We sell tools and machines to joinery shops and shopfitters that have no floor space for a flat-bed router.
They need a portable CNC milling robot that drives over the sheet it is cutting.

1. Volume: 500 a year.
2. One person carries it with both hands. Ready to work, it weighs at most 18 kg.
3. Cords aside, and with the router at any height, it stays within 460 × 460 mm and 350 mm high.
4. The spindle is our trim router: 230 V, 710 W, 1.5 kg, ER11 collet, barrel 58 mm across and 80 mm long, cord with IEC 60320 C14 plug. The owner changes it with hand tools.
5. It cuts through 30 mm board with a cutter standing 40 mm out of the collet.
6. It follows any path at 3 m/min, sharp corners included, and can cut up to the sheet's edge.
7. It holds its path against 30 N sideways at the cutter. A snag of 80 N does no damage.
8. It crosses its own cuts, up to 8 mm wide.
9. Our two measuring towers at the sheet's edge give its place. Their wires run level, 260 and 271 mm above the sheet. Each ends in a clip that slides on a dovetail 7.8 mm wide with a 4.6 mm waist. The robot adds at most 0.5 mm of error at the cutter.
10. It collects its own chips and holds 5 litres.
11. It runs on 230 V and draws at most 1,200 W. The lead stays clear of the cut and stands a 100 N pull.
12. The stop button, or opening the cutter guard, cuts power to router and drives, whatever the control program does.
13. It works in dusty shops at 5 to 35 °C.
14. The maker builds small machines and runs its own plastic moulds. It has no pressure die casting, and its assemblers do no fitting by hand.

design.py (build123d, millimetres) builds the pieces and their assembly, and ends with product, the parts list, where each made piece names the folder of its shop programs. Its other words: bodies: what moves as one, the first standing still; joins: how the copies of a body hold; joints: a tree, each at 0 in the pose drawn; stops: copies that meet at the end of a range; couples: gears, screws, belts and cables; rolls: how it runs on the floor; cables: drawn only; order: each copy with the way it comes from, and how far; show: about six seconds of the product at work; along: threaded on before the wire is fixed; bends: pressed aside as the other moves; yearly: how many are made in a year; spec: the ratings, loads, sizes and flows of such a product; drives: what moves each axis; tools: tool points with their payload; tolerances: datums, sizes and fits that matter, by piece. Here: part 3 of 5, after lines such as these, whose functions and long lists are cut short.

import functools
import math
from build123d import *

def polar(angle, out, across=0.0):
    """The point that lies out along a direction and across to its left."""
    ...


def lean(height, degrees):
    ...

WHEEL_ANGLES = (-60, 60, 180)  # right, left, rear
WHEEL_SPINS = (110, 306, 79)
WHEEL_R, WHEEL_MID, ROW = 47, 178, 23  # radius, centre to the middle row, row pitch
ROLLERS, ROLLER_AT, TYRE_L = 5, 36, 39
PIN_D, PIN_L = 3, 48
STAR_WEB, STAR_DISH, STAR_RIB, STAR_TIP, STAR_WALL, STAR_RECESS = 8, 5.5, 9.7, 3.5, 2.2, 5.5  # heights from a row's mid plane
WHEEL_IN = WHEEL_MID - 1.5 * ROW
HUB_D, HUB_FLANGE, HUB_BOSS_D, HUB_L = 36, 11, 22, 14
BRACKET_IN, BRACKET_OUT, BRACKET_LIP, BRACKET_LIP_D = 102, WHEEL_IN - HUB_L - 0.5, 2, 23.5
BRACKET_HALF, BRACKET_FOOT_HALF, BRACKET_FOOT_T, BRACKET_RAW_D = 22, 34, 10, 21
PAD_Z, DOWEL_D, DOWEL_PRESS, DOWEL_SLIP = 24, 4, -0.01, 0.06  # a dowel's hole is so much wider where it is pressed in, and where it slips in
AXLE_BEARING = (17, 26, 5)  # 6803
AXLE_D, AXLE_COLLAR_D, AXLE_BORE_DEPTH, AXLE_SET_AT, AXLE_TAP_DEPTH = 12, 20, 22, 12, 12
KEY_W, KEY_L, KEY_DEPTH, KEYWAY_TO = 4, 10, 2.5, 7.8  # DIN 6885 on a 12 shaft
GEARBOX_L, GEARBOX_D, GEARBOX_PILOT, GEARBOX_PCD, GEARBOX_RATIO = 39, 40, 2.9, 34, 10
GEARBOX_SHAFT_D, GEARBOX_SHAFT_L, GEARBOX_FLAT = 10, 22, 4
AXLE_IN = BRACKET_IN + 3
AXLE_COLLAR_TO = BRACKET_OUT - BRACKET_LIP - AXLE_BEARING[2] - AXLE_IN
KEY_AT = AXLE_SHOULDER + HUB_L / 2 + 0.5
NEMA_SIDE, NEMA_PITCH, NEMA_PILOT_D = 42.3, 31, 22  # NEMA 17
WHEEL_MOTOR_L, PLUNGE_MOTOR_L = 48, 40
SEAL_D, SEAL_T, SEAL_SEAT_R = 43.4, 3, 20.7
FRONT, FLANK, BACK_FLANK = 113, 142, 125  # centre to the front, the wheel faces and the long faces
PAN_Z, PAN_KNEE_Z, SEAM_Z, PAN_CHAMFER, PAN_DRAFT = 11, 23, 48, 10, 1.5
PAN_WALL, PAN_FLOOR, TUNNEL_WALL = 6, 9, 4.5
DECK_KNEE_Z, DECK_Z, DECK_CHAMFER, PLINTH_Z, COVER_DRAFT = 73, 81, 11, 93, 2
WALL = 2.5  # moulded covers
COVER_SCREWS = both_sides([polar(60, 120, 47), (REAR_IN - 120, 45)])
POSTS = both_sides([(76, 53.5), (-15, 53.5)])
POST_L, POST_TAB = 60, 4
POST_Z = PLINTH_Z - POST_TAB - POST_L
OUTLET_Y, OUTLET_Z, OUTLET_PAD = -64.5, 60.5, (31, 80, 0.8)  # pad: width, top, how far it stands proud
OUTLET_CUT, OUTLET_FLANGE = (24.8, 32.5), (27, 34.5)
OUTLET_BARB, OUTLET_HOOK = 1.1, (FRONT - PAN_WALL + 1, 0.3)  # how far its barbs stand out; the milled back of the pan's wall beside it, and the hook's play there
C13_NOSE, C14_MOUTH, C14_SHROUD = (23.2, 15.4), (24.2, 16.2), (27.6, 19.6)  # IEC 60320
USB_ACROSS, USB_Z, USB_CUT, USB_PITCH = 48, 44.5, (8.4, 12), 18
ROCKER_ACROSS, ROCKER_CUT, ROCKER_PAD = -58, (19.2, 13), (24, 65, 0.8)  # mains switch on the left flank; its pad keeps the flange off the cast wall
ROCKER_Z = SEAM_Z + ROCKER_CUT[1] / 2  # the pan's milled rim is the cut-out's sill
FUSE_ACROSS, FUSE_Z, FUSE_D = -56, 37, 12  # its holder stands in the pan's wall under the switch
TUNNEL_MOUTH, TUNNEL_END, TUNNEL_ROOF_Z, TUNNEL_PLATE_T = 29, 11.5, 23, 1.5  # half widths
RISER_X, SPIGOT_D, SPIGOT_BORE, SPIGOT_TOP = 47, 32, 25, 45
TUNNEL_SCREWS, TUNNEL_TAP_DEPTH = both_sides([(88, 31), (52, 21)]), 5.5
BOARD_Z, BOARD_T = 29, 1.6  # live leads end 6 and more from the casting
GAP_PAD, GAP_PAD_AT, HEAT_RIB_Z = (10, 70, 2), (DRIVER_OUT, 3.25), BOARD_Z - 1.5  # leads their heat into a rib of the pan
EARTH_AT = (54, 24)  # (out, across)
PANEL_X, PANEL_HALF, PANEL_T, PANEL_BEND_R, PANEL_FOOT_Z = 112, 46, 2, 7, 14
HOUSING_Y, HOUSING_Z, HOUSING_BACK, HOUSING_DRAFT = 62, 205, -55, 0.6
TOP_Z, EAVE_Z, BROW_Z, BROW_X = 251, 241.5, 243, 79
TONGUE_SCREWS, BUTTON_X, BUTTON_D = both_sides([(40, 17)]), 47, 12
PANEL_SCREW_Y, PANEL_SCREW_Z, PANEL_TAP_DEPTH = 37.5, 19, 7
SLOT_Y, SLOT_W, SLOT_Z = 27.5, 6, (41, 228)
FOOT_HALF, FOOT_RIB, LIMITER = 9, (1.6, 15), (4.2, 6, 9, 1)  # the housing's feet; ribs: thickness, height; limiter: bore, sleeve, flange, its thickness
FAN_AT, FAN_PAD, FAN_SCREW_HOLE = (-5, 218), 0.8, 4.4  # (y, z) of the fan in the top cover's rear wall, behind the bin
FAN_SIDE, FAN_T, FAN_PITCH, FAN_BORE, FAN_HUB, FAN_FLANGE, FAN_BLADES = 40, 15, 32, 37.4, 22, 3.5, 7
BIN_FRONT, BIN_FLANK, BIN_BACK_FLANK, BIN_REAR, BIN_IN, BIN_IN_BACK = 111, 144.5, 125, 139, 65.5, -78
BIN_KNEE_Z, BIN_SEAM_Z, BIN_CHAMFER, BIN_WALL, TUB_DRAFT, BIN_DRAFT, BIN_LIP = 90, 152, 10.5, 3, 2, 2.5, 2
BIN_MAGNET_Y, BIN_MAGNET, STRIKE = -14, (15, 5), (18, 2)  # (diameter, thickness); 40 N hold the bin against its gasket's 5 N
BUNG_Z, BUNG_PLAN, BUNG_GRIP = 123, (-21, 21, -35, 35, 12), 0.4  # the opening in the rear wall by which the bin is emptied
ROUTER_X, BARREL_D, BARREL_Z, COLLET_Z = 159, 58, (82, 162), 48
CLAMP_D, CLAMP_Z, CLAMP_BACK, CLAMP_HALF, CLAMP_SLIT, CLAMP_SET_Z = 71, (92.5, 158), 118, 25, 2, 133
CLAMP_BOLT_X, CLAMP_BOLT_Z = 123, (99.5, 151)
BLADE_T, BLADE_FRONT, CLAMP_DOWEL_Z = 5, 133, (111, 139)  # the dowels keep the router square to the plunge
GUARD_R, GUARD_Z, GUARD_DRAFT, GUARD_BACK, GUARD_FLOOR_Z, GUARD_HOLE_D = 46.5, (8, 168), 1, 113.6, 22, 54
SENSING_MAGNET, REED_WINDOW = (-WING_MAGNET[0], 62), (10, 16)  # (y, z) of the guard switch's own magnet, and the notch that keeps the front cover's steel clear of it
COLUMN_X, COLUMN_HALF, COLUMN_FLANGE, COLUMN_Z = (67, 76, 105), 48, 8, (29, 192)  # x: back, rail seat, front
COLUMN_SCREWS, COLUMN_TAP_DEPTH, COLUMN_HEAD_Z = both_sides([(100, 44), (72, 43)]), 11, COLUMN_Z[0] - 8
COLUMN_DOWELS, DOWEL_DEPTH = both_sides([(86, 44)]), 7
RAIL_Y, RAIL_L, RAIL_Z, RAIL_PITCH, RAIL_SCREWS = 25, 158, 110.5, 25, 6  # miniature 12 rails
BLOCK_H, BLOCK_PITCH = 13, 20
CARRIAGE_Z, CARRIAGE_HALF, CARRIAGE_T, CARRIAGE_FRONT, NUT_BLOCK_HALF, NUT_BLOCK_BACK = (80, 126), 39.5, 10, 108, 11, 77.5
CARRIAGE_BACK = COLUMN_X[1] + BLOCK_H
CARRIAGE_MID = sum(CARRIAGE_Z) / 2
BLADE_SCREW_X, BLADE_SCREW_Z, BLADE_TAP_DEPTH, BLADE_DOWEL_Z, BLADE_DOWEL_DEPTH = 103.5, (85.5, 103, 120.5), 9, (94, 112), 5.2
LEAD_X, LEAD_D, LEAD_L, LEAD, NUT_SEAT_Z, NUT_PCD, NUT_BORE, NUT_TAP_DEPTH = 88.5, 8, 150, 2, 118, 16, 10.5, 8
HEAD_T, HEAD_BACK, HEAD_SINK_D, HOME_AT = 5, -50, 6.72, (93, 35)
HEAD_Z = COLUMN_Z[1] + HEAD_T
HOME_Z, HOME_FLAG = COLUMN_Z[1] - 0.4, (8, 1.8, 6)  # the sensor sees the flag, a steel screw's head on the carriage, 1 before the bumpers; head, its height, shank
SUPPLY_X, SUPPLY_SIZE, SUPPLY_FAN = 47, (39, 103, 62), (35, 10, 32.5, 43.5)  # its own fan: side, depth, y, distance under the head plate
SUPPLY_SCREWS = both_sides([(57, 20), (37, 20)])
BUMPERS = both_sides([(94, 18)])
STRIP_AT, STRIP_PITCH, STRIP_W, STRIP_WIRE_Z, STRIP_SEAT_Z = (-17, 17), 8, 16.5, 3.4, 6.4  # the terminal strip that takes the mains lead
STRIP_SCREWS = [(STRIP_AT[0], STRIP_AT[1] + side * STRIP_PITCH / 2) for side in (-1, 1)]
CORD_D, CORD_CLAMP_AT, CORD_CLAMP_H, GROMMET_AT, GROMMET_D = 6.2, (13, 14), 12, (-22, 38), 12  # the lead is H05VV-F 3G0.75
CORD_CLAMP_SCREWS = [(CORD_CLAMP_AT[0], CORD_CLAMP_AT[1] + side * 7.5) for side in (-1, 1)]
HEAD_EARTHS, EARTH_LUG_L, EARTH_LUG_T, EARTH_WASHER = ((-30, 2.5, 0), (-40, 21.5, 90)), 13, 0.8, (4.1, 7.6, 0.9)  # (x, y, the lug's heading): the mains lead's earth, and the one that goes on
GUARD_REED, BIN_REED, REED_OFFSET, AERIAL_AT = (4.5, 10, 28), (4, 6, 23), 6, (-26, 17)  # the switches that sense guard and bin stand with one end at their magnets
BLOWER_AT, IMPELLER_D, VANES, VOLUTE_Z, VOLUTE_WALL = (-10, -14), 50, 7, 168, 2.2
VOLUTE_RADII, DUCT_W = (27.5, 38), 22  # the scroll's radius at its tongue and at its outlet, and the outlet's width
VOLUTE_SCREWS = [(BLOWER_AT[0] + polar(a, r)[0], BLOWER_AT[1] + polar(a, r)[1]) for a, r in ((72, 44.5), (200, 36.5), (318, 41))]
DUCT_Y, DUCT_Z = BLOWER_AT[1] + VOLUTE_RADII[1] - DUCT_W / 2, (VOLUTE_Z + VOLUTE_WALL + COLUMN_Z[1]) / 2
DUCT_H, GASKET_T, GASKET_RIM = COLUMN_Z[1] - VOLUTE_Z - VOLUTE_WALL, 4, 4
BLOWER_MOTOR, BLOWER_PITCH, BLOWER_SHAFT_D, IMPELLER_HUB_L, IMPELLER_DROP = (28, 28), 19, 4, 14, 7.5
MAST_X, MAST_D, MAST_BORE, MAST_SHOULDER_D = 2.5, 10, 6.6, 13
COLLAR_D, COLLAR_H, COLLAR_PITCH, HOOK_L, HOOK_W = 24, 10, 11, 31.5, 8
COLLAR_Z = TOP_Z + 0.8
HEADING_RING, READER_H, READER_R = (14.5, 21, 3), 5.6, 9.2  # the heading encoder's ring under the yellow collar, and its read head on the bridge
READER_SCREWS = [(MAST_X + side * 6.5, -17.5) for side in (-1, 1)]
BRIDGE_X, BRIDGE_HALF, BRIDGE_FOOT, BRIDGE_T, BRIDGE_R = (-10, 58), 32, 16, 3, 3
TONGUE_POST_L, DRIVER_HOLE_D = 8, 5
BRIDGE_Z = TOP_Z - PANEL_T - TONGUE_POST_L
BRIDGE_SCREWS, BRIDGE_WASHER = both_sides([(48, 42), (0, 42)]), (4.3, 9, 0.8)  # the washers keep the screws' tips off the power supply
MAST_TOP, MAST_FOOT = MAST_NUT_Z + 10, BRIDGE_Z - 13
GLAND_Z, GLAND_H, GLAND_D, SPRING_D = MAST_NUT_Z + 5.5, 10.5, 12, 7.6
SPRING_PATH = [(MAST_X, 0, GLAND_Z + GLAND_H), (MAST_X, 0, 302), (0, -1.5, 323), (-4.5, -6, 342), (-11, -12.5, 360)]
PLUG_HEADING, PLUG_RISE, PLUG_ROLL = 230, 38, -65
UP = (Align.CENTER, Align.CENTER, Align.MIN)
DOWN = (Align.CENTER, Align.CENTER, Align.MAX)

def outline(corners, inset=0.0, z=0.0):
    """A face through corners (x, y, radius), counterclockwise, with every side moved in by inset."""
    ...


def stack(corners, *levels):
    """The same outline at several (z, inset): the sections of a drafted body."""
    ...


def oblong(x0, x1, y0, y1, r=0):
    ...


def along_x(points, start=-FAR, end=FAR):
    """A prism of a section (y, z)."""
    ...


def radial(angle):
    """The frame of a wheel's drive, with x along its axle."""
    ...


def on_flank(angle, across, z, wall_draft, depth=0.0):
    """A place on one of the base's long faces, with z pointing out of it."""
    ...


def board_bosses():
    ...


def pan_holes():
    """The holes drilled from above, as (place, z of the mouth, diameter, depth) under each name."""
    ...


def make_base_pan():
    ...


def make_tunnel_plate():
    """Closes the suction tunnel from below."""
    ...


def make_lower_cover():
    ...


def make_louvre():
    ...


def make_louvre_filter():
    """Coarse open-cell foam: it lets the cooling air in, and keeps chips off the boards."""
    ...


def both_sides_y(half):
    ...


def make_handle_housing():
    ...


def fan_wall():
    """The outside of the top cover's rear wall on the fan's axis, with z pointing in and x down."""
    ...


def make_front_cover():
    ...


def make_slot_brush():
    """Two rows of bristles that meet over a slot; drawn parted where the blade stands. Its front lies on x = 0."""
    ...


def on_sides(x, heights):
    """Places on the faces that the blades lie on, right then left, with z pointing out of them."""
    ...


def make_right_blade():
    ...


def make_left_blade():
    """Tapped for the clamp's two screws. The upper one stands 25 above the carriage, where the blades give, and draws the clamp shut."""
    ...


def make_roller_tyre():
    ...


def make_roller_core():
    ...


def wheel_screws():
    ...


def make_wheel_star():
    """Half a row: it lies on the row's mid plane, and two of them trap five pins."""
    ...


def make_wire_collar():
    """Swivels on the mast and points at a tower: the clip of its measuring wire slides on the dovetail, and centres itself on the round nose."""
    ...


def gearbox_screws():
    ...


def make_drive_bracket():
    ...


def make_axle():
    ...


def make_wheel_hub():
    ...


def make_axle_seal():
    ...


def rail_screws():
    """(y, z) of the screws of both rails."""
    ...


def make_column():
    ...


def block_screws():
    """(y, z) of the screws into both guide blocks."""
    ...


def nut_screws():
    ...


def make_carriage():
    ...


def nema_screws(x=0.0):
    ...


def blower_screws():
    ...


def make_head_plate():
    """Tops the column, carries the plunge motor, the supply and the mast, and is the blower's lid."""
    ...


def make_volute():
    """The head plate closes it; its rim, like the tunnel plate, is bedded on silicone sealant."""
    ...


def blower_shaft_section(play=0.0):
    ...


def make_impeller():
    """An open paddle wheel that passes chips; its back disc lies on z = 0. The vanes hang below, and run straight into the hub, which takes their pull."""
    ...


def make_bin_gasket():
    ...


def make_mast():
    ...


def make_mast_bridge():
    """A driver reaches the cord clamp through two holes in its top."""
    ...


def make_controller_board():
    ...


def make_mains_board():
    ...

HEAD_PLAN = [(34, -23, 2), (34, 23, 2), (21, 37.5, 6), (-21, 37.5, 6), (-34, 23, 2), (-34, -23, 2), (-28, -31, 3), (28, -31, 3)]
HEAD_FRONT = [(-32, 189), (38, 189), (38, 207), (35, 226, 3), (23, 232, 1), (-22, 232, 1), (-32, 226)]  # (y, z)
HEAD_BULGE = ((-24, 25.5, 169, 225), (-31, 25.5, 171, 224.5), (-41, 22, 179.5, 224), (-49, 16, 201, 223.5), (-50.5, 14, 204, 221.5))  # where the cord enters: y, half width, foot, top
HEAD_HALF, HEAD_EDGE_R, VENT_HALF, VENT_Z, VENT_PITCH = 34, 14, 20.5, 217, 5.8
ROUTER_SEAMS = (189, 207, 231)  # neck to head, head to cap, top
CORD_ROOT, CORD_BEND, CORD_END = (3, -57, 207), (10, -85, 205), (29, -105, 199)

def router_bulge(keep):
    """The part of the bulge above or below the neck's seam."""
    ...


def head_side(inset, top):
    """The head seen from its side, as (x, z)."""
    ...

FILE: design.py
def make_router_head():
    neck, seam, top = ROUTER_SEAMS
    with BuildPart() as head:
        extrude(outline(HEAD_PLAN, z=neck), top + 2 - neck)
        add(along_x(HEAD_FRONT), mode=Mode.INTERSECT)
        extrude(head_side(0, top + 1.5), 60, both=True, mode=Mode.INTERSECT)
        for inset, low in ((0.9, neck), (1.7, VENT_Z)):  # the front and the field of air slots lie sunk between two cheeks
            with BuildPart(mode=Mode.SUBTRACT):
                with Locations((0, 0, low)):
                    Box(80, 2 * VENT_HALF, 60, align=UP)
                extrude(head_side(inset, top + 1.7), 60, both=True, mode=Mode.SUBTRACT)
        add(router_bulge(Keep.TOP))
        boss = Plane.XY * outline([(0, -42), (0, CORD_ROOT[1]), (12.5, CORD_ROOT[1], 2), (13.5, -42)])
        add(Pos(CORD_ROOT[0], 0, seam) * Solid.revolve(boss, 360, Axis.Y))
        with BuildPart(mode=Mode.SUBTRACT):  # the seam under the cap
            with Locations((0, 0, seam)):
                Box(80, 130, 0.5)
            extrude(outline(HEAD_PLAN, 1.4, seam - 1), 2, mode=Mode.SUBTRACT)
            extrude(outline(both_sides_y([(half, y) for y, half, *_ in HEAD_BULGE[::-1]]), 0.6, seam - 1), 2, mode=Mode.SUBTRACT)
            with Locations((CORD_ROOT[0], CORD_ROOT[1] + 0.5, seam)):
                Box(23, 12, 2, align=(Align.CENTER, Align.MIN, Align.CENTER), mode=Mode.SUBTRACT)
        with Locations(*[Pos(side * 30, 0, neck) * Rot(0, 90, 0) for side in (-1, 1)]):
            Cylinder(10, 8)
        with Locations(*[Pos(side * 35, 0, neck) * Rot(0, 90, 0) for side in (-1, 1)]):
            Cylinder(8, 6, mode=Mode.SUBTRACT)
        with Locations(*[(side * 25, VENT_PITCH * k, VENT_Z + 2.5) for side in (-1, 1) for k in range(-3, 4)]):  # air slots
            Box(20, 2.6, 14, align=UP, mode=Mode.SUBTRACT)
        with Locations(*[(0, VENT_PITCH * k, top - 3) for k in range(-1, 4)]):
            Box(22, 2.6, 4, align=UP, mode=Mode.SUBTRACT)
        for side in (-1, 1):  # guards beside the switch
            extrude(Plane.XZ.offset(11) * outline([(side * 8, top - 1), (side * 14, top - 1), (side * 14, top), (side * 8, top + 2)][::side]), 9)
        add(along_x([(37, 199), (41, 199), (37, 205)], -7, 7))  # the ramp over the speed dial
    return head.part


def make_router_brush_cap():
    with BuildPart() as cap:
        Cylinder(7.9, 2.5, align=UP)
        with Locations((0, 0, 2.5)):
            Cylinder(5, 0.8, align=UP)
            Box(1.4, 7, 2, mode=Mode.SUBTRACT)
    return cap.part


def make_router_switch():
    with BuildPart() as slider:
        loft(stack(oblong(-7, 7, -19, -12, 2), (ROUTER_SEAMS[2], 0), (ROUTER_SEAMS[2] + 2.5, 0.6)), ruled=True)
    return slider.part


def make_router_dial():
    with BuildPart() as dial:
        extrude(Plane.XZ.offset(-41) * outline(oblong(-7, 7, 190, 199, 2)), 3.5)
    return dial.part


def make_router_nose():
    """The lower end shield with the spindle lock."""
    with BuildPart() as nose:
        with Locations((0, 0, BARREL_Z[0])):
            Cone(22, 24, 4, align=DOWN)
            Cylinder(11, 11, align=DOWN)
        with Locations((3, 13, BARREL_Z[0])):
            Box(20, 11, 17, align=DOWN)
        with Locations(Pos(12, 14, 69) * Rot(0, 90, 0)):
            Cylinder(5, 9)
        with Locations(Pos(16.5, 14, 69) * Rot(0, 90, 0)):
            Cone(1.2, 2.2, 0.8, align=DOWN, mode=Mode.SUBTRACT)
        Cylinder(6.1, BARREL_Z[0], align=UP, mode=Mode.SUBTRACT)
    return nose.part


def make_router_spindle():
    """The armature's end, with an ER11 collet for a 6 mm shank and its nut of 17 across flats; no cutter is fitted."""
    with BuildPart() as spindle:
        with Locations((0, 0, COLLET_Z + 1)):
            Cylinder(6, BARREL_Z[0] + 18 - COLLET_Z, align=UP)
        with BuildSketch(Plane.XY.offset(COLLET_Z)):
            RegularPolygon(8.5, 6, major_radius=False)
        extrude(amount=7)
        with Locations((0, 0, COLLET_Z + 7)):
            Cylinder(9.5, 6, align=UP)
        with Locations((0, 0, COLLET_Z)):
            Cylinder(3, 25, align=UP, mode=Mode.SUBTRACT)
        with Locations(*[(0, side * 7, COLLET_Z + 19) for side in (-1, 1)]):
            Box(12, 4, 6, mode=Mode.SUBTRACT)
    return spindle.part


def make_router_sleeve():
    """The cord's soft sleeve. It bends down as the router rises, and is drawn rigid."""
    path = Edge.make_spline([CORD_ROOT, CORD_BEND, CORD_END], tangents=[(0, -1, 0), (0.75, -0.55, -0.4)])
    with BuildPart() as sleeve:
        loft([Face(Wire.make_circle(r, Plane(path @ at, z_dir=path % at))) for at, r in ((0, 7.5), (0.25, 6.8), (0.5, 6.1), (0.75, 5.5), (1, 5))])
        with Locations(Plane(path @ 1, z_dir=path % 1)):
            Cylinder(5.8, 2.5)
    return sleeve.part


# ---- Mains fittings, to IEC 60320; each is drawn with its mating way along z
def c14_section(w, h):
    return [(w / 2, -h / 2, 1.5), (w / 2, h / 6, 2), (w / 4, h / 2, 2), (-w / 4, h / 2, 2), (-w / 2, h / 6, 2), (-w / 2, -h / 2, 1.5)]


def c14_pins(z):
    return [(-7, -2, z), (7, -2, z), (0, 2, z)]


def make_router_outlet():
    (w, h), (flange_w, flange_h) = [v / 2 - 0.15 for v in OUTLET_CUT], [v / 2 for v in OUTLET_FLANGE]
    with BuildPart() as outlet:
        extrude(outline(oblong(-flange_h, flange_h, -flange_w, flange_w, 1)), 3)
        extrude(outline(oblong(-h, h, -w, w, 1)), -19)
        loft([outline(oblong(-5, 5, -half, half), z=z) for z, half in ((-9, w - 0.1), (-WALL - 0.05, w + OUTLET_BARB))], ruled=True)  # snap barbs
        extrude(outline(c14_section(*C14_SHROUD), -0.1, 3), -17, mode=Mode.SUBTRACT)
        extrude(outline(c14_section(*C13_NOSE), z=3), -17)
        with Locations(*c14_pins(3)):
            Box(1.92, 4.2, 15, align=DOWN, mode=Mode.SUBTRACT)  # the contacts grip the pins
        with Locations(*c14_pins(-19)):
            Box(0.8, 4.8, 7, align=DOWN)
    return outlet.part


def c14_end():
    """The shroud and pins of a C14 plug, from z = 0 up."""
    with BuildPart() as end:
        extrude(outline(c14_section(*C14_SHROUD)), 19)
        extrude(outline(c14_section(*C14_MOUTH), z=2), 17, mode=Mode.SUBTRACT)
        with Locations(*c14_pins(2)):
            Box(2, 4, 13, align=UP)
    return end.part


def make_router_plug():
    with BuildPart() as plug:
        add(Pos(0, 0, 2) * Rot(0, 180, 0) * c14_end())
        extrude(outline(oblong(-12.5, 12.5, -9, 9, 4), z=2), 18)
        extrude(outline(oblong(-14, 14, -10, 10, 4), z=20), 5)
        loft(stack(oblong(-13, 13, -9, 9, 5), (25, 0), (45, 0.8), (50, 2.5)), ruled=True)
        with Locations((0, 0, 50)):
            Cone(5, 4, 20, align=UP)
        for k in range(4):
            with Locations((0, 0, 52 + 5.5 * k)):
                Cylinder(6.6 - 0.45 * k, 3.4)
    return plug.part


def make_mains_plug():
    with BuildPart() as plug:
        Cone(4.2, 5, 24, align=UP)
        loft(stack(oblong(-12.5, 12.5, -8.8, 8.8, 5), (24, 3), (27, 0), (38, 0), (57, 0.5)), ruled=True)
        add(Pos(0, 0, 57) * c14_end())
    return plug.part


def insert_cone():
    """(radius, z) of the cone that drives the gland's insert onto the lead, from the mast's end up."""
    return [(4.3, MAST_TOP - GLAND_Z), (MAST_BORE / 2 + 0.2, GLAND_H - 1.5)]


def make_gland_nut():
    (mouth, seat), (throat, top) = insert_cone()
    with BuildPart() as nut:
        Cylinder(GLAND_D / 2, 6.5, align=UP)
        with PolarLocations(GLAND_D / 2 + 0.1, 24):
            Cylinder(0.35, 6.5, align=UP, mode=Mode.SUBTRACT)
        with BuildSketch(Plane.XY.offset(6.5)):
            RegularPolygon(5, 6, major_radius=False)
        extrude(amount=GLAND_H - 6.5)
        bore = [(0, 0), (MAST_D / 2, 0), (MAST_D / 2, seat + 0.8), (mouth - 0.15, seat + 0.8), (throat, top), (MAST_BORE / 2, top), (MAST_BORE / 2, GLAND_H), (0, GLAND_H)]
        revolve(Plane.XZ * outline(bore), Axis.Z, mode=Mode.SUBTRACT)
    return nut.part


def make_gland_insert():
    """It stands on the mast's end and is drawn closed on the lead."""
    cone = insert_cone()
    with BuildPart() as insert:
        revolve(Plane.XZ * outline([(CORD_D / 2 - 0.1, cone[0][1]), *cone, (CORD_D / 2 - 0.1, cone[1][1])]), Axis.Z)
    return insert.part


def make_cord_bush():
    """Screwed onto the mast's foot, whose end lies on z = 0."""
    with BuildPart() as bush:
        with Locations((0, 0, -2.5)):
            Cylinder(6.5, 7, align=UP)
        Cylinder(MAST_D / 2, 5, align=UP, mode=Mode.SUBTRACT)
        Hole(MAST_BORE / 2)
        fillet(bush.edges().group_by(Axis.Z)[0], 1.2)
    return bush.part


def make_cord_clamp():
    """Base and bar, drawn shut on the lead, which runs along x."""
    with BuildPart() as clamp:
        extrude(outline(oblong(-3.5, 3.5, -11, 11, 2)), CORD_CLAMP_H)
        with Locations(Pos(0, 0, CORD_CLAMP_H / 2) * Rot(0, 90, 0)):
            Cylinder(CORD_D / 2 - 0.2, 7, mode=Mode.SUBTRACT)
        with Locations(*[(0, y - CORD_CLAMP_AT[1]) for _, y in CORD_CLAMP_SCREWS]):
            Hole(1.6)
    return clamp.part


def make_grommet():
    """Its groove fits the head plate, whose underside lies on z = 0."""
    r = GROMMET_D / 2
    with BuildPart() as grommet:
        revolve(Plane.XZ * outline([(4, -2), (r, -2), (r + 0.8, 0), (r, 0), (r, HEAD_T), (r + 2, HEAD_T), (r + 1, HEAD_T + 2), (4, HEAD_T + 2)]), Axis.Z)
    return grommet.part


def spring_line():
    return Edge.make_spline(SPRING_PATH, tangents=[(0, 0, 1), (-0.4, -0.45, 0.8)])


def make_gland_spring():
    """The bend protector: wound close at the gland, open above. It sways with the lead, and is drawn rigid."""
    line, turns, run = spring_line(), [], 0.6
    while run < line.length - 0.6:
        turns.append((Plane(line @ (run / line.length), z_dir=line % (run / line.length)), SPRING_D / 2 + max(0, 0.7 - run / 25)))
        run += 1.4 if run < SPRING_PATH[1][2] - SPRING_PATH[0][2] else 3.1
    links = [plane.origin + (Vector(-1, 1, 0) - plane.z_dir * plane.z_dir.dot(Vector(-1, 1, 0))).normalized() * r for plane, r in turns]
    with BuildPart() as spring:  # each turn is a ring linked to the next
        add([plane * Solid.revolve(Plane.XZ * outline([(r - 0.5, -0.6), (r + 0.15, -0.6), (r + 0.5, 0), (r + 0.15, 0.6), (r - 0.5, 0.6)]), 360, Axis.Z) for plane, r in turns])
        add([Solid.make_cylinder(0.3, (b - a).length - 0.4, Plane(a + (b - a).normalized() * 0.2, z_dir=b - a)) for a, b in zip(links, links[1:])])
    return spring.part


def make_flange_nut():
    with BuildPart() as nut:
        Cone(8.7, 7, 1.8, align=UP)
        with BuildSketch():
            RegularPolygon(6.5, 6, major_radius=False)
        extrude(amount=5)
        with Locations((0, 0, 5)):
            Cone(15, 6.2, 5, align=DOWN, mode=Mode.INTERSECT)
        Hole(MAST_D / 2)
    return nut.part


# ---- Other bought units
def stepper_slice(top, tall):
    with BuildPart() as block:
        with Locations((0, 0, top)):
            Box(NEMA_SIDE, NEMA_SIDE, tall, align=DOWN)
        chamfer(block.edges().filter_by(Axis.Z), 4.5)
    return block.part


def make_stepper_caps(length):
    with BuildPart() as caps:
        add([stepper_slice(0, 8), stepper_slice(9 - length, 9)])
        Cylinder(NEMA_PILOT_D / 2, 2, align=UP)
        with Locations((-NEMA_SIDE / 2, 0, 4.5 - length)):  # the lead's socket
            Box(6, 16, 6)
        with Locations((0, 0, 2)):
            Hole(4.05 if length == PLUNGE_MOTOR_L else 2.55, 9)
        with Locations(*nema_screws()):
            Hole(1.5, 4.5)
    return caps.part


def make_stepper_stator(length):
    return stepper_slice(-8, length - 17)


def make_stepper_shaft():
    with BuildPart() as shaft:
        with Locations((0, 0, -6.9)):
            Cylinder(2.5, 30.9, align=UP)
        with Locations((3, 0, 9)):
            Box(2, 5, 15, align=UP, mode=Mode.SUBTRACT)
    return shaft.part


def make_lead_screw():
    with BuildPart() as screw:
        with Locations((0, 0, -6.9)):
            Cylinder(LEAD_D / 2, LEAD_L + 6.9, align=UP)
        chamfer(screw.edges().group_by(Axis.Z)[-1], 1)
    return screw.part


def make_lead_nut():
    with BuildPart() as nut:
        Cylinder(11, 3.5, align=UP)
        Cylinder(5.1, 11.5, align=DOWN)
        Hole(LEAD_D / 2)
        with PolarLocations(NUT_PCD / 2, 4, 45):
            Hole(1.75)
    return nut.part


def make_gearbox_case():
    """Its output face lies on z = 0; the motor sits on the square flange."""
    with BuildPart() as case:
        Cylinder(GEARBOX_D / 2, GEARBOX_L, align=DOWN)
        with Locations(*nema_screws()):
            Cylinder(3.2, GEARBOX_L, align=DOWN, mode=Mode.SUBTRACT)
        add(stepper_slice(6 - GEARBOX_L, 6))
        Cylinder(AXLE_BEARING[1] / 2 - 0.01, GEARBOX_PILOT, align=UP)
        Cylinder(11.5, GEARBOX_PILOT, align=UP, mode=Mode.SUBTRACT)
        Hole(GEARBOX_SHAFT_D / 2 + 0.03)
        with Locations((0, 0, -8)):
            Cylinder(NEMA_PILOT_D / 2 + 0.02, GEARBOX_L, align=DOWN, mode=Mode.SUBTRACT)
        with Locations(*gearbox_screws()):
            Hole(2, 10)
        with Locations(*nema_screws()):
            Hole(1.7)
    return case.part


def make_gearbox_sun():
    with BuildPart() as sun:
        with Locations((0, 0, 2.1 - GEARBOX_L)):
            Cylinder(6, GEARBOX_L - 16.1, align=UP)
        add(Pos(0, 0, -GEARBOX_L) * make_stepper_shaft(), mode=Mode.SUBTRACT)
    return sun.part


def make_gearbox_output():
    with BuildPart() as output:
        with Locations((0, 0, -8.05)):
            Cylinder(10.9, 5.85, align=DOWN)
            Cylinder(GEARBOX_SHAFT_D / 2, GEARBOX_SHAFT_L + 8.05, align=UP)
        chamfer(output.edges().group_by(Axis.Z)[-1], 0.5)
        with Locations((GEARBOX_FLAT + 1, 0, 6)):
            Box(2, GEARBOX_SHAFT_D, GEARBOX_SHAFT_L, align=UP, mode=Mode.SUBTRACT)
    return output.part


def make_rail():
    """Runs along z, with its seat on x = 0."""
    with BuildPart() as rail:
        Box(8, 12, RAIL_L, align=(Align.MIN, Align.CENTER, Align.CENTER))
        with Locations((5.5, 6), (5.5, -6)):
            Box(2, 2, RAIL_L, mode=Mode.SUBTRACT)
        with Locations(*[Pos(8, 0, z - RAIL_Z) * Rot(0, 90, 0) for _, z in rail_screws()[:RAIL_SCREWS]]):
            CounterBoreHole(1.75, 3, 4.5)
    return rail.part


def make_guide_block():
    with BuildPart() as block:
        with Locations((8, 0)):
            Box(10, 27, 45.4)
        with Locations((4, 0)):
            Box(8.1, 12.1, 46, mode=Mode.SUBTRACT)
        with Locations((5.5, 6), (5.5, -6)):
            Box(1.9, 1.9, 45.4)
        with Locations(*[Pos(BLOCK_H, a * BLOCK_PITCH / 2, b * BLOCK_PITCH / 2) * Rot(0, 90, 0) for a in (-1, 1) for b in (-1, 1)]):
            Hole(1.5, 3.5)
    return block.part


def make_blower_motor():
    with BuildPart() as motor:
        Cylinder(BLOWER_MOTOR[0] / 2, BLOWER_MOTOR[1], align=UP)
        chamfer(motor.edges().group_by(Axis.Z)[-1], 1.5)
        Cylinder(4, 2, align=DOWN)
        Cylinder(BLOWER_SHAFT_D / 2 + 0.03, 40, mode=Mode.SUBTRACT)
        with Locations((-BLOWER_PITCH / 2, 0), (BLOWER_PITCH / 2, 0)):
            Cylinder(1.5, 4, align=UP, mode=Mode.SUBTRACT)
    return motor.part


def make_blower_shaft():
    """A shoulder, a seat with a flat, and M3 for the impeller's nut."""
    with BuildPart() as shaft:
        with Locations((0, 0, 19.9)):
            Cylinder(BLOWER_SHAFT_D / 2, 22.1, align=DOWN)
        with Locations((0, 0, -IMPELLER_DROP)):
            Cylinder(3.5, IMPELLER_DROP - 2.2, align=UP)
            Cylinder(1.5, IMPELLER_HUB_L + 5.5, align=DOWN)
        extrude(Plane.XY.offset(-IMPELLER_DROP) * blower_shaft_section(), 0.8 - IMPELLER_HUB_L)
    return shaft.part


HOSE_Z, HOSE_BENDS, HOSE_WALL = (31, VOLUTE_Z - 2), (62, 148), 2


def make_hose():
    low, high = Vector(RISER_X, 0, HOSE_BENDS[0]), Vector(*BLOWER_AT, HOSE_BENDS[1])
    middle = (low + high) / 2
    path = Wire([Edge.make_line((RISER_X, 0, HOSE_Z[0]), low), Edge.make_tangent_arc(low, (0, 0, 1), middle), Edge.make_tangent_arc(high, (0, 0, -1), middle), Edge.make_line(high, (*BLOWER_AT, HOSE_Z[1]))])
    with BuildPart() as hose:
        with BuildSketch(Plane((RISER_X, 0, HOSE_Z[0]))):
            Circle(SPIGOT_D / 2 + HOSE_WALL)
            Circle(SPIGOT_D / 2, mode=Mode.SUBTRACT)
        sweep(path=path)
    return hose.part


def make_hose_clip():
    with BuildPart() as clip:
        Cylinder(SPIGOT_D / 2 + HOSE_WALL + 0.6, 7, align=UP)
        with Locations((0, SPIGOT_D / 2 + HOSE_WALL + 1)):
            Box(6, 5, 7, align=UP)
        Hole(SPIGOT_D / 2 + HOSE_WALL - 0.2)
    return clip.part


def make_supply():
    """Hangs under the head plate by four M3 holes in its side; the terminals are below, and its own fan blows through it from behind."""
    side, depth, across, down = SUPPLY_FAN
    with BuildPart() as supply:
        Box(*SUPPLY_SIZE, align=DOWN)
        with Locations(*[(x - SUPPLY_X, y) for x, y in SUPPLY_SCREWS]):
            Hole(1.5, 4)
        with Locations(*[(-SUPPLY_SIZE[0] / 2, 8 * k, -SUPPLY_SIZE[2] / 2) for k in range(-5, 2)]):
            Box(2, 3.5, 40, mode=Mode.SUBTRACT)
        with BuildSketch(Plane.YZ.offset(-SUPPLY_SIZE[0] / 2)):
            with Locations((across, -down)):
                RectangleRounded(side, side, 3)
                Circle(side / 2 - 1.2, mode=Mode.SUBTRACT)
                Circle(side / 4)
        extrude(amount=-depth)
        with Locations(*[(-8, side * 38, -SUPPLY_SIZE[2]) for side in (-1, 1)]):
            Box(9, 16, 6, align=DOWN)
    return supply.part


def make_fan_frame():
    """Its outlet, with the struts, lies on z = 0."""
    with BuildPart() as frame:
        with BuildSketch(Plane.XY, Plane.XY.offset(FAN_T - FAN_FLANGE)):
            RectangleRounded(FAN_SIDE, FAN_SIDE, 3.4)
        extrude(amount=FAN_FLANGE)
        Cylinder(FAN_SIDE / 2 - 0.2, FAN_T, align=UP)
        Hole(FAN_BORE / 2)
        Cylinder(FAN_HUB / 2, 2.5, align=UP)
        with PolarLocations((FAN_BORE + FAN_HUB) / 4, 3, -90):
            Box((FAN_BORE - FAN_HUB) / 2 + 1, 3, 2.5, align=UP)
        with GridLocations(FAN_PITCH, FAN_PITCH, 2, 2):
            Hole(1.7)
    return frame.part


def make_fan_rotor():
    low, high, tip = 2.6, FAN_T - 0.5, FAN_BORE / 2 - 0.6
    with BuildPart() as rotor:
        with Locations((0, 0, (low + high) / 2)):
            with Locations(*[Rot(0, 0, 360 * k / FAN_BLADES) * Pos((FAN_HUB / 2 + tip) / 2, 0) * Rot(45, 0, 0) for k in range(FAN_BLADES)]):
                Box(tip - FAN_HUB / 2 + 3, high - low + 1, 0.9)
            Cylinder(FAN_HUB / 2, high - low)
            Cylinder(tip, high - low, mode=Mode.INTERSECT)
    return rotor.part


def make_fuse_holder():
    """Its flange lies on the pan's wall at z = 0; the cap, with the fuse in it, unscrews from outside."""
    with BuildPart() as holder:
        Cylinder(FUSE_D / 2 + 1.5, 2, align=UP)
        Cylinder(5.5, 4.5, align=UP)
        Cylinder(FUSE_D / 2, 11, align=DOWN)
        Cylinder(5, 24, align=DOWN)
        with Locations((0, 0, 4.5)):
            Box(1.2, 8, 2.4, mode=Mode.SUBTRACT)
        with Locations((-3, 0, -24), (3, 0, -24)):
            Box(0.8, 4.8, 7, align=DOWN)
    return holder.part


def make_gap_pad():
    with BuildPart() as pad:
        Box(*GAP_PAD, align=UP)
    return pad.part


def make_heading_reader():
    """A forked board on two feet. Its two sensors stand opposite each other under the ring, so their mean is free of its run-out; the mast stands on the origin."""
    fork = MAST_SHOULDER_D + 0.6
    with BuildPart() as reader:
        extrude(outline(oblong(-12, 12, -21, 3.5, 2), z=READER_H), -BOARD_T)
        extrude(outline(oblong(-fork / 2, fork / 2, -fork / 2, fork, 6)), READER_H, mode=Mode.SUBTRACT)
        with Locations(*[(side * READER_R, 0, READER_H) for side in (-1, 1)]):
            Box(3.4, 6, 1, align=UP)
        with Locations((-9, -11, READER_H - BOARD_T)):  # its socket
            Box(6, 7, 3, align=DOWN)
        with Locations(*[(x - MAST_X, y) for x, y in READER_SCREWS]):
            Cylinder(2.5, READER_H, align=UP)
            Hole(1.35)
    return reader.part


def make_reed_switch(size):
    """It is stuck on by its face x = 0, and runs along z."""
    with BuildPart() as reed:
        Box(*size, align=(Align.MIN, Align.CENTER, Align.CENTER))
        chamfer(reed.faces().sort_by(Axis.X)[-1].edges(), 0.6)
    return reed.part


def make_home_flag():
    d, tall, shank = HOME_FLAG
    with BuildPart() as screw:
        Cylinder(d / 2, tall, align=UP)
        Cylinder(1.5, shank, align=DOWN)
        with Locations((0, 0, tall)):
            Box(d, 0.8, tall, mode=Mode.SUBTRACT)
    return screw.part


def make_limiter():
    """A steel sleeve that takes a housing screw's preload off the plastic; its flange lies on z = 0."""
    bore, sleeve, flange, t = LIMITER
    with BuildPart() as limiter:
        Cylinder(sleeve / 2, 2 * POST_TAB, align=DOWN)
        chamfer(limiter.edges().group_by(Axis.Z)[0], 0.3)
        Cylinder(flange / 2, t, align=UP)
        Hole(bore / 2)
    return limiter.part


def make_home_sensor():
    with BuildPart() as sensor:
        Cylinder(4, 28, align=UP)
        Cylinder(2.5, 31, align=UP)
    return sensor.part


def make_stop_button():
    with BuildPart() as button:
        Cylinder(BUTTON_D / 2 + 1, 0.6, align=UP)
        Cylinder(BUTTON_D / 2 - 1, 1, align=UP)
        Cylinder(BUTTON_D / 2, 14, align=DOWN)
        with Locations((0, -1.2, -14), (0, 1.2, -14)):
            Box(2.8, 0.5, 5, align=DOWN)
    return button.part


def make_mains_switch():
    with BuildPart() as switch:
        Box(21, 15, 2, align=UP)
        Box(18.8, 12.4, 12.5, align=DOWN)
        loft([outline(oblong(-half, half, -3, 3), z=z) for z, half in ((-8, 9.3), (-WALL - 0.05, 10.1))], ruled=True)  # snap barbs
        extrude(Plane.XZ * outline([(-7.5, 2), (7.5, 2), (7.5, 5), (0, 3), (-7.5, 2.6)]), 5, both=True)
        with Locations((0, 0, -12.5), (7, 0, -12.5)):
            Box(0.8, 4.8, 7.5, align=DOWN)
    return switch.part


def make_usb_socket():
    """USB 2.0 Mini-B, upright and flush with the outside; its ears lie on the inside of the pan's wall, at z = 0."""
    with BuildPart() as socket:
        with Locations((0, -0.5)):
            Box(USB_PITCH + 6, 7, 4, align=DOWN)
        with Locations((0, 0, PAN_WALL)):
            Box(USB_CUT[0] - 0.6, USB_CUT[1] - 1, 17, align=DOWN)
            Box(3.1, 6.9, 6.5, align=DOWN, mode=Mode.SUBTRACT)
            Box(1, 5.1, 6.5, align=DOWN)
        with Locations((-USB_PITCH / 2, -0.5), (USB_PITCH / 2, -0.5)):
            Hole(1.25, 4)
    return socket.part


def make_post():
    with BuildPart() as post:
        with BuildSketch():
            RegularPolygon(3.5, 6, major_radius=False)
        extrude(amount=POST_L)
        Cylinder(2, 8, align=DOWN)
        with Locations((0, 0, POST_L)):
            Hole(2, 9)
    return post.part

def make_tongue_post():
    d, pitch, flats, stud, depth = 3, 0.5, 5.5, 6, 6
    with BuildPart() as standoff:
        Cylinder(0.59 * flats, TONGUE_POST_L, align=UP)
        chamfer(standoff.edges().filter_by(GeomType.CIRCLE), 0.08 * flats)  # turned ends, which cut the hexagon's corners
        with BuildSketch():
            RegularPolygon(flats / 2, 6, major_radius=False, rotation=30)
        extrude(amount=TONGUE_POST_L, mode=Mode.INTERSECT)
        with Locations((0, 0, TONGUE_POST_L)):
            Cylinder(d / 2, depth, align=DOWN, mode=Mode.SUBTRACT)
        Cylinder(d / 2 - 0.65 * pitch, 1.5 * pitch, align=DOWN)  # undercut
        with Locations((0, 0, -1.5 * pitch)):
            Cylinder(d / 2, stud - 1.5 * pitch, align=DOWN)
        chamfer(standoff.edges().group_by(Axis.Z)[0], 0.6 * pitch)
    return standoff.part


def make_aerial():
    with BuildPart() as aerial:
        Box(10, 40, 0.4, align=DOWN)
    return aerial.part


def make_terminal_strip():
    """The row runs along x; wires enter along y. Its six clamp screws are left undrawn."""
    with BuildPart() as housing:
        Box(3 * STRIP_PITCH - 3, 5.1, 2.5, align=UP)
        with GridLocations(STRIP_PITCH, 1, 3, 1):
            Box(STRIP_PITCH - 1, STRIP_W, STRIP_SEAT_Z, align=UP)
            with Locations((0, -4.2), (0, 4.2)):
                Cylinder(3.05, 13, align=UP)
            with Locations((0, -4.2, 9), (0, 4.2, 9)):
                Cylinder(2.25, 4, align=UP, mode=Mode.SUBTRACT)
            with Locations(Pos(0, 0, STRIP_WIRE_Z) * Rot(90, 0, 0)):
                Cylinder(2.23, STRIP_W, mode=Mode.SUBTRACT)
        with GridLocations(STRIP_PITCH, 1, 2, 1):
            Cylinder(1.35, 13, align=UP, mode=Mode.SUBTRACT)
    return housing.part


def make_terminal_tubes():
    with BuildPart() as tubes:
        with GridLocations(STRIP_PITCH, 1, 3, 1):
            with Locations(Pos(0, 0, STRIP_WIRE_Z) * Rot(90, 0, 0)):
                Cylinder(2.2, STRIP_W - 4)
                Cylinder(1.4, STRIP_W, mode=Mode.SUBTRACT)
    return tubes.part


def make_earth_lug():
    with BuildPart() as lug:
        Cylinder(4, EARTH_LUG_T, align=UP)
        with Locations((EARTH_LUG_L - 5, 0)):
            Box(10, 4, EARTH_LUG_T, align=UP)
        with Locations((EARTH_LUG_L - 3, 0)):
            Box(6, 4, 3.5, align=UP)
        Hole(2.15)
    return lug.part


# ---- Standard parts
SCREW_HEADS = {"ISO4762": {3: (5.5, 3), 4: (7, 4), 5: (8.5, 5)}, "ISO7380": {2.5: (4.7, 1.3), 3: (5.7, 1.65), 4: (7.6, 2.2), 5: (9.5, 2.75)}, "TAPPING": {2.9: (5.5, 2.4), 4.2: (8, 3.5)}}


@functools.cache
def make_screw(name):
    """A screw by its standard's name, such as ISO4762 M4x12."""
    kind, size = name.split()
    d, length = map(float, size.lstrip("M").split("x"))
    with BuildPart() as screw:
        if kind == "ISO4026":
            profile, top = [(0, -length), (0.39 * d, -length), (d / 2, 0.12 * d - length), (d / 2, 0), (0, 0)], 0
        elif kind == "ISO10642":
            profile, top = [(0, -length), (0.39 * d, -length), (d / 2, 0.12 * d - length), (d / 2, -0.62 * d), (1.12 * d, 0), (0, 0)], 0
        else:
            across, top = SCREW_HEADS[kind][d]
            tip = [(0.3, -length), (d / 2, 0.8 * d - length)] if kind == "TAPPING" else [(0.39 * d, -length), (d / 2, 0.12 * d - length)]
            crown = [(across / 2, 0.9 * top), (0.45 * across, top)] if kind == "ISO4762" else [(across / 2, 0.25 * top), (0.42 * across, 0.65 * top), (0.28 * across, top)]
            profile = [(0, -length), *tip, (d / 2, 0), (across / 2, 0), *crown, (0, top)]
        revolve(Plane.XZ * outline(profile), Axis.Z)
        with BuildSketch(Plane.XY.offset(top)):
            if kind == "TAPPING":
                Rectangle(2.8, 0.7)
                Rectangle(0.7, 2.8)
            else:
                RegularPolygon({"ISO4762": 0.4, "ISO7380": 0.31, "ISO10642": 0.33, "ISO4026": 0.25}[kind] * d, 6, major_radius=False)
        extrude(amount=-0.55 * top or -0.4 * d, mode=Mode.SUBTRACT)
    return screw.part


@functools.cache
def make_ring(bore, outside, tall):
    """A washer, spacer, magnet, dowel pin or bearing ring."""
    with BuildPart() as ring:
        Cylinder(outside / 2, tall, align=UP)
        if bore:
            Hole(bore / 2)
    return ring.part


def make_inner_ring(bearing):
    return make_ring(bearing[0], bearing[0] + 2.9, bearing[2])


def make_outer_ring(bearing):
    return make_ring(bearing[0] + 3, bearing[1], bearing[2])


@functools.cache
def make_nut(d, flats, tall):
    with BuildPart() as nut:
        with BuildSketch():
            RegularPolygon(flats / 2, 6, major_radius=False)
        extrude(amount=tall)
        Hole(d / 2)
    return nut.part


def make_lock_nut():
    """M3, with a nylon insert."""
    with BuildPart() as nut:
        add(make_nut(3, 5.5, 2.4))
        with Locations((0, 0, 2.4)):
            Cone(2.6, 2.2, 1.6, align=UP)
        Hole(1.5)
    return nut.part


def make_key():
    with BuildPart() as key:
        with BuildSketch():
            SlotOverall(KEY_L, KEY_W)
        extrude(amount=KEY_W)
        chamfer(key.faces().sort_by(Axis.Z)[0].edges() + key.faces().sort_by(Axis.Z)[-1].edges(), 0.2)
    return key.part


def make_bumper():
    with BuildPart() as bumper:
        Cone(4.2, 5, 3, align=DOWN)
    return bumper.part


# ---- Where the copies stand
def axle_frame(angle, out=0.0, spin=0.0):
    """A place on a wheel's axle, with z pointing outward along it."""
    return radial(angle) * Pos(out, 0, WHEEL_R) * Rot(0, 90, 0) * Rot(0, 0, spin)


def fixed(out):
    return [axle_frame(angle, out) for angle in WHEEL_ANGLES]


def turning(out):
    return [axle_frame(angle, out, spin) for angle, spin in zip(WHEEL_ANGLES, WHEEL_SPINS)]


def at_height(places, z):
    return [Pos(*at, z) for at in places]


def copies(shape, places, turn=Rot()):
    return [place * turn * shape for place in places]


FLIP, FORWARD = Rot(180, 0, 0), Rot(0, 90, 0)
WHEEL_OUT, GEARBOX_BACK = WHEEL_MID + 1.5 * ROW, BRACKET_IN - GEARBOX_L
ROWS = [wheel * Pos(0, 0, -k * ROW) * Rot(0, 0, -120 * k) for wheel in turning(WHEEL_MID + ROW) for k in range(3)]
ROLLER_PLACES = [row * Rot(0, 0, 360 * k / ROLLERS) * Pos(ROLLER_AT, 0) * Rot(90, 0, 0) for row in ROWS for k in range(ROLLERS)]
AXLE_BEARINGS = [place * Pos(0, 0, z) for place in fixed(AXLE_IN) for z in (0, AXLE_COLLAR_TO)]
COLLARS = [Pos(MAST_X, 0, COLLAR_Z + k * COLLAR_PITCH) for k in (0, 1)]
ROUTER, PLUNGE_MOTOR, BLOWER = Pos(ROUTER_X, 0), Pos(LEAD_X, 0, HEAD_Z) * FLIP, Pos(*BLOWER_AT, HEAD_Z)
OUTLET = Pos(FRONT + OUTLET_PAD[2] - lean(OUTLET_Z - SEAM_Z, COVER_DRAFT), OUTLET_Y, OUTLET_Z) * Rot(0, 90 - COVER_DRAFT, 0)
MAINS_PLUG = Pos(SPRING_PATH[-1]) * Rot(0, 0, PLUG_HEADING) * Rot(0, 90 - PLUG_RISE, 0) * Rot(0, 0, PLUG_ROLL)
USB, ROCKER, FUSE = on_flank(-120, USB_ACROSS, USB_Z, -PAN_DRAFT), on_flank(120, ROCKER_ACROSS, ROCKER_Z, COVER_DRAFT, -ROCKER_PAD[2]), on_flank(120, FUSE_ACROSS, FUSE_Z, -PAN_DRAFT)
STRIKE_SEAT = Pos(HOUSING_BACK + lean(HOUSING_Z - DUCT_Z, HOUSING_DRAFT), BIN_MAGNET_Y, DUCT_Z) * Rot(0, -90 - HOUSING_DRAFT, 0)
BUNG = Pos(lean(BIN_SEAM_Z - BUNG_Z, TUB_DRAFT) - BIN_REAR, 0, BUNG_Z) * Rot(0, -90 - TUB_DRAFT, 0)
GUARD_SILL = Pos(GUARD_BACK - lean(GUARD_FLOOR_Z - GUARD_Z[0], 0.55), 0, GUARD_FLOOR_Z) * Rot(0, -0.55, 0) * Location(Plane.YZ)
STRIP = Pos(*STRIP_AT, HEAD_Z) * Rot(0, 0, 90)
READER, GLAND = Pos(MAST_X, 0, BRIDGE_Z), Pos(MAST_X, 0, GLAND_Z)
GUARD_SWITCH = Pos(COLUMN_X[2], GUARD_REED[1] / 2 - PANEL_HALF, SENSING_MAGNET[1] + REED_OFFSET)  # it closes the notch in the front cover
EARTH_LUGS = [Pos(*polar(120, *EARTH_AT), PAD_Z) * Rot(0, 0, 30), *[Pos(x, y, HEAD_Z) * Rot(0, 0, heading) for x, y, heading in HEAD_EARTHS]]
FAN = fan_wall() * Pos(0, 0, WALL + FAN_PAD)
BIN_SWITCH = Pos(HEAD_BACK + 4, DUCT_Y - DUCT_W / 2 - VOLUTE_WALL, COLUMN_Z[1]) * Rot(1, 0, 0) * Pos(0, 0, DUCT_Z - REED_OFFSET - COLUMN_Z[1]) * Rot(0, 0, -90)
AERIAL = Pos(*AERIAL_AT, VOLUTE_Z) * Rot(0, 0, 90)
DOWELS = [*at_height(pan_holes()["dowel"][0], PAD_Z - 6), *at_height(COLUMN_DOWELS, COLUMN_Z[0] - 6), *at_height(COLUMN_DOWELS, COLUMN_Z[1] - DOWEL_DEPTH)]
BLADE_Y = CLAMP_HALF + BLADE_T
# Screws that clamp metal to metal are set with medium-strength thread locker, but for the earth screws
# Axle end screw and Wheel screw, thread lock: it goes on their steel threads in axle and hub, and the stars' nylon bears it. Other screws that bear on or pass through plastic get none
SCREWS = {"Wheel screw": "ISO7380 M4x80", "Axle end screw": "ISO4762 M5x10", "Axle set screw": "ISO4026 M5x5", "Gearbox screw": "ISO7380 M4x35", "Wheel motor screw": "ISO4762 M3x10",
          "Bracket screw": "ISO4762 M4x16", "Tunnel screw": "ISO7380 M3x6", "Board screw": "ISO7380 M3x8", "Earth screw": "ISO7380 M4x8", "Reader screw": "ISO7380 M2.5x10",
          "USB screw": "ISO7380 M2.5x10", "Column screw": "ISO4762 M4x16", "Rail screw": "ISO4762 M3x10", "Block screw": "ISO4762 M3x8", "Nut screw": "ISO4762 M3x10",
          "Blade screw": "ISO4762 M4x12", "Head screw": "ISO4762 M4x14", "Plunge motor screw": "ISO10642 M3x8", "Blower motor screw": "ISO7380 M3x8", "Volute screw": "ISO4762 M3x6",
          "Supply screw": "ISO7380 M3x8", "Strip screw": "ISO7380 M2.5x10", "Cord clamp screw": "ISO7380 M3x16", "Bridge screw": "ISO7380 M4x8", "Tongue screw": "ISO7380 M3x6",
          "Front cover screw": "ISO7380 M3x8", "Deck screw": "ISO4762 M4x10", "Housing screw": "ISO4762 M4x16", "Handle screw": "TAPPING 2.9x16", "Lid screw": "TAPPING 2.9x13",
          "Clamp screw": "ISO7380 M4x60", "Clamp set screw": "ISO4026 M5x6", "Head earth screw": "ISO7380 M4x6", "Fan screw": "TAPPING 4.2x9.5"}


def screws(name, places, turn=Rot()):
    return copies(make_screw(SCREWS[name]), places, turn)


def ring_of(frames, places):
    return [frame * Pos(at) for frame in frames for at in places]


if __name__ == "__main__":
    collar = make_wire_collar()
    assembly = Compound(children=[
        Pos() * make_base_pan(),  # Base pan-1
        Pos(0, 0, PAN_Z - TUNNEL_PLATE_T) * make_tunnel_plate(),  # Tunnel plate-1
        *screws("Tunnel screw", at_height(TUNNEL_SCREWS, PAN_Z - TUNNEL_PLATE_T), FLIP),  # Tunnel screw
        *copies(make_ring(0, DOWEL_D, 12), DOWELS),  # Dowel
        *copies(make_drive_bracket(), [radial(angle) for angle in WHEEL_ANGLES]),  # Drive bracket
        *screws("Bracket screw", at_height(pan_holes()["bracket"][0], PAD_Z + BRACKET_FOOT_T)),  # Bracket screw
        *copies(make_stepper_caps(WHEEL_MOTOR_L), fixed(GEARBOX_BACK)),  # Wheel motor
        *copies(make_stepper_stator(WHEEL_MOTOR_L), fixed(GEARBOX_BACK)),  # Wheel motor stator
        *copies(make_stepper_shaft(), fixed(GEARBOX_BACK)),  # Wheel motor shaft
        *screws("Wheel motor screw", ring_of(fixed(GEARBOX_BACK + 6), nema_screws())),  # Wheel motor screw
        *copies(make_gearbox_case(), fixed(BRACKET_IN)),  # Gearbox case
        *copies(make_gearbox_sun(), fixed(BRACKET_IN)),  # Gearbox sun
        *copies(make_gearbox_output(), turning(BRACKET_IN)),  # Gearbox output
        *screws("Gearbox screw", ring_of(fixed(BRACKET_OUT), gearbox_screws())),  # Gearbox screw
        *copies(make_axle(), turning(AXLE_IN)),  # Axle
        *screws("Axle set screw", ring_of(turning(AXLE_IN + AXLE_SET_AT), [(GEARBOX_FLAT + 5, 0)]), FORWARD),  # Axle set screw
        *copies(make_key(), ring_of(turning(AXLE_IN + KEY_AT), [(AXLE_D / 2 - KEY_DEPTH, 0)]), FORWARD),  # Key
        *copies(make_inner_ring(AXLE_BEARING), AXLE_BEARINGS),  # Axle bearing inner
        *copies(make_outer_ring(AXLE_BEARING), AXLE_BEARINGS),  # Axle bearing outer
        *copies(make_axle_seal(), fixed(FLANK - SEAL_T - 0.5)),  # Axle seal
        *copies(make_wheel_hub(), turning(WHEEL_IN - HUB_L)),  # Wheel hub
        *copies(make_wheel_star(), [row * half for row in ROWS for half in (Rot(), FLIP)]),  # Wheel star
        *copies(make_roller_tyre(), ROLLER_PLACES),  # Roller tyre
        *copies(make_roller_core(), ROLLER_PLACES),  # Roller core
        *copies(make_ring(0, PIN_D, PIN_L), ROLLER_PLACES, Pos(0, 0, -PIN_L / 2)),  # Roller pin
        *screws("Wheel screw", ring_of(turning(WHEEL_OUT), wheel_screws())),  # Wheel screw
        *copies(make_ring(5.3, 15, 1.2), turning(WHEEL_MID + ROW + STAR_RECESS)),  # Axle end washer
        *screws("Axle end screw", turning(WHEEL_MID + ROW + STAR_RECESS + 1.2)),  # Axle end screw
        Rot(0, 0, -120) * Pos(*GAP_PAD_AT, HEAT_RIB_Z) * make_gap_pad(),  # Gap pad-1
        Rot(0, 0, -120) * Pos(0, 0, BOARD_Z) * make_controller_board(),  # Controller board-1
        Rot(0, 0, 120) * Pos(0, 0, BOARD_Z) * make_mains_board(),  # Mains board-1
        *screws("Board screw", at_height(board_bosses(), BOARD_Z + BOARD_T)),  # Board screw
        FUSE * make_fuse_holder(),  # Fuse holder-1
        FUSE * Pos(0, 0, -PAN_WALL) * FLIP * make_nut(FUSE_D, 14, 3),  # Fuse holder nut-1
        *copies(make_earth_lug(), EARTH_LUGS),  # Earth lug
        *copies(make_ring(*EARTH_WASHER), EARTH_LUGS, Pos(0, 0, EARTH_LUG_T)),  # Earth washer
        *screws("Earth screw", EARTH_LUGS[:1], Pos(0, 0, EARTH_LUG_T + EARTH_WASHER[2])),  # Earth screw
        *screws("Head earth screw", EARTH_LUGS[1:], Pos(0, 0, EARTH_LUG_T + EARTH_WASHER[2])),  # Head earth screw
        USB * Pos(0, 0, -PAN_WALL) * make_usb_socket(),  # USB socket-1
        *screws("USB screw", ring_of([USB], [(side * USB_PITCH / 2, -0.5) for side in (-1, 1)])),  # USB screw
        *copies(make_post(), at_height(POSTS, POST_Z)),  # Post
        *copies(make_bumper(), [*[place * FLIP for place in at_height(BUMPERS, COLUMN_Z[0])], *at_height(BUMPERS, COLUMN_Z[1])]),  # Bumper
        Pos() * make_hose(),  # Hose-1
        *copies(make_hose_clip(), [Pos(RISER_X, 0, HOSE_Z[0] + 4) * Rot(0, 0, -20), Pos(*BLOWER_AT, HOSE_Z[1] - 11)]),  # Hose clip
        Pos() * make_column(),  # Column-1
        *screws("Column screw", at_height(COLUMN_SCREWS, COLUMN_HEAD_Z), FLIP),  # Column screw
        *copies(make_rail(), [Pos(COLUMN_X[1], side * RAIL_Y, RAIL_Z) for side in (-1, 1)]),  # Rail
        *screws("Rail screw", [Pos(COLUMN_X[1] + 3.5, *at) for at in rail_screws()], FORWARD),  # Rail screw
        *copies(make_guide_block(), [Pos(COLUMN_X[1], side * RAIL_Y, CARRIAGE_MID) for side in (-1, 1)]),  # Guide block
        Pos() * make_carriage(),  # Carriage-1
        *screws("Block screw", [Pos(CARRIAGE_BACK + CARRIAGE_T / 2, *at) for at in block_screws()], FORWARD),  # Block screw
        Pos(*HOME_AT, CARRIAGE_Z[1]) * make_home_flag(),  # Home flag-1
        Pos(LEAD_X, 0, NUT_SEAT_Z) * make_lead_nut(),  # Lead nut-1
        *screws("Nut screw", at_height(nut_screws(), NUT_SEAT_Z + 3.5)),  # Nut screw
        Pos(0, -CLAMP_HALF) * Rot(90, 0, 0) * make_right_blade(),  # Right blade-1
        Pos(0, BLADE_Y) * Rot(90, 0, 0) * make_left_blade(),  # Left blade-1
        *screws("Blade screw", [Pos(BLADE_SCREW_X, side * BLADE_Y, z) * Rot(-90 * side, 0, 0) for side in (-1, 1) for z in BLADE_SCREW_Z]),  # Blade screw
        *copies(make_ring(0, DOWEL_D, 2 * BLADE_T), on_sides(BLADE_SCREW_X, BLADE_DOWEL_Z) + on_sides(CLAMP_BOLT_X, CLAMP_DOWEL_Z), Pos(0, 0, -BLADE_T)),  # Blade dowel
        Pos(0, 0, COLUMN_Z[1]) * make_head_plate(),  # Head plate-1
        STRIP * make_terminal_strip(),  # Terminal strip-1
        STRIP * make_terminal_tubes(),  # Terminal tubes-1
        *screws("Strip screw", at_height(STRIP_SCREWS, HEAD_Z + STRIP_SEAT_Z)),  # Strip screw
        Pos(*CORD_CLAMP_AT, HEAD_Z) * make_cord_clamp(),  # Cord clamp-1
        *screws("Cord clamp screw", at_height(CORD_CLAMP_SCREWS, HEAD_Z + CORD_CLAMP_H)),  # Cord clamp screw
        Pos(*GROMMET_AT, COLUMN_Z[1]) * make_grommet(),  # Grommet-1
        *screws("Head screw", at_height(COLUMN_SCREWS, HEAD_Z)),  # Head screw
        PLUNGE_MOTOR * make_stepper_caps(PLUNGE_MOTOR_L),  # Plunge motor-1
        PLUNGE_MOTOR * make_stepper_stator(PLUNGE_MOTOR_L),  # Plunge motor stator-1
        PLUNGE_MOTOR * make_lead_screw(),  # Lead screw-1
        *screws("Plunge motor screw", at_height(nema_screws(LEAD_X), COLUMN_Z[1]), FLIP),  # Plunge motor screw
        Pos(*HOME_AT, HOME_Z) * make_home_sensor(),  # Home sensor-1
        Pos(*HOME_AT, HEAD_Z) * make_nut(8, 13, 4),  # Sensor nut-1
        GUARD_SWITCH * make_reed_switch(GUARD_REED),  # Guard switch-1
        BIN_SWITCH * make_reed_switch(BIN_REED),  # Bin switch-1
        BLOWER * make_blower_motor(),  # Blower motor-1
        BLOWER * make_blower_shaft(),  # Blower shaft-1
        *screws("Blower motor screw", at_height(blower_screws(), COLUMN_Z[1]), FLIP),  # Blower motor screw
        BLOWER * Pos(0, 0, -IMPELLER_DROP) * make_impeller(),  # Impeller-1
        BLOWER * Pos(0, 0, -IMPELLER_DROP - IMPELLER_HUB_L) * FLIP * make_ring(3.2, 7, 0.5),  # Impeller washer-1
        BLOWER * Pos(0, 0, -IMPELLER_DROP - IMPELLER_HUB_L - 0.5) * FLIP * make_lock_nut(),  # Impeller nut-1
        Pos() * make_volute(),  # Volute-1
        *screws("Volute screw", at_height(VOLUTE_SCREWS, COLUMN_Z[1] - 3), FLIP),  # Volute screw
        Pos(HEAD_BACK - GASKET_T, DUCT_Y, DUCT_Z) * Location(Plane.YZ) * make_bin_gasket(),  # Bin gasket-1
        Pos(SUPPLY_X, 0, COLUMN_Z[1]) * make_supply(),  # Power supply-1
        *screws("Supply screw", at_height(SUPPLY_SCREWS, HEAD_Z)),  # Supply screw
        Pos() * make_mast_bridge(),  # Mast bridge-1
        *[place * make_ring(*BRIDGE_WASHER) for place in at_height(BRIDGE_SCREWS, HEAD_Z + BRIDGE_T)],  # Bridge washer
        *screws("Bridge screw", at_height(BRIDGE_SCREWS, HEAD_Z + BRIDGE_T + BRIDGE_WASHER[2])),  # Bridge screw
        Pos(MAST_X, 0) * make_mast(),  # Mast-1
        Pos(MAST_X, 0, BRIDGE_Z - BRIDGE_T - 5) * make_nut(MAST_D, 16, 5),  # Mast nut-1
        Pos(MAST_X, 0, MAST_FOOT) * make_cord_bush(),  # Cord bush-1
        READER * make_heading_reader(),  # Heading reader-1
        *screws("Reader screw", at_height(READER_SCREWS, BRIDGE_Z + READER_H)),  # Reader screw
        *copies(make_tongue_post(), at_height(TONGUE_SCREWS, BRIDGE_Z)),  # Tongue post
        Pos() * make_front_cover(),  # Front cover-1
        *copies(make_slot_brush(), [Pos(PANEL_X - PANEL_T, side * SLOT_Y) for side in (-1, 1)]),  # Slot brush
        *screws("Tongue screw", at_height(TONGUE_SCREWS, TOP_Z)),  # Tongue screw
        *screws("Front cover screw", [Pos(PANEL_X, side * PANEL_SCREW_Y, PANEL_SCREW_Z) for side in (-1, 1)], FORWARD),  # Front cover screw
        Pos(BUTTON_X, 0, TOP_Z) * make_stop_button(),  # Stop button-1
        Pos() * make_lower_cover(),  # Lower cover-1
        *screws("Deck screw", at_height(COVER_SCREWS, SEAM_Z + WALL)),  # Deck screw
        *copies(make_louvre(), [Rot(0, 0, -120), Rot(0, 0, 120)]),  # Louvre
        *copies(make_louvre_filter(), [Rot(0, 0, -120), Rot(0, 0, 120)]),  # Louvre filter
        AERIAL * make_aerial(),  # Aerial-1
        ROCKER * make_mains_switch(),  # Mains switch-1
        OUTLET * make_router_outlet(),  # Router outlet-1
        Pos() * make_handle_housing(),  # Handle housing-1
        *copies(make_limiter(), at_height(POSTS, PLINTH_Z + POST_TAB)),  # Limiter
        *screws("Housing screw", at_height(POSTS, PLINTH_Z + POST_TAB + LIMITER[3])),  # Housing screw
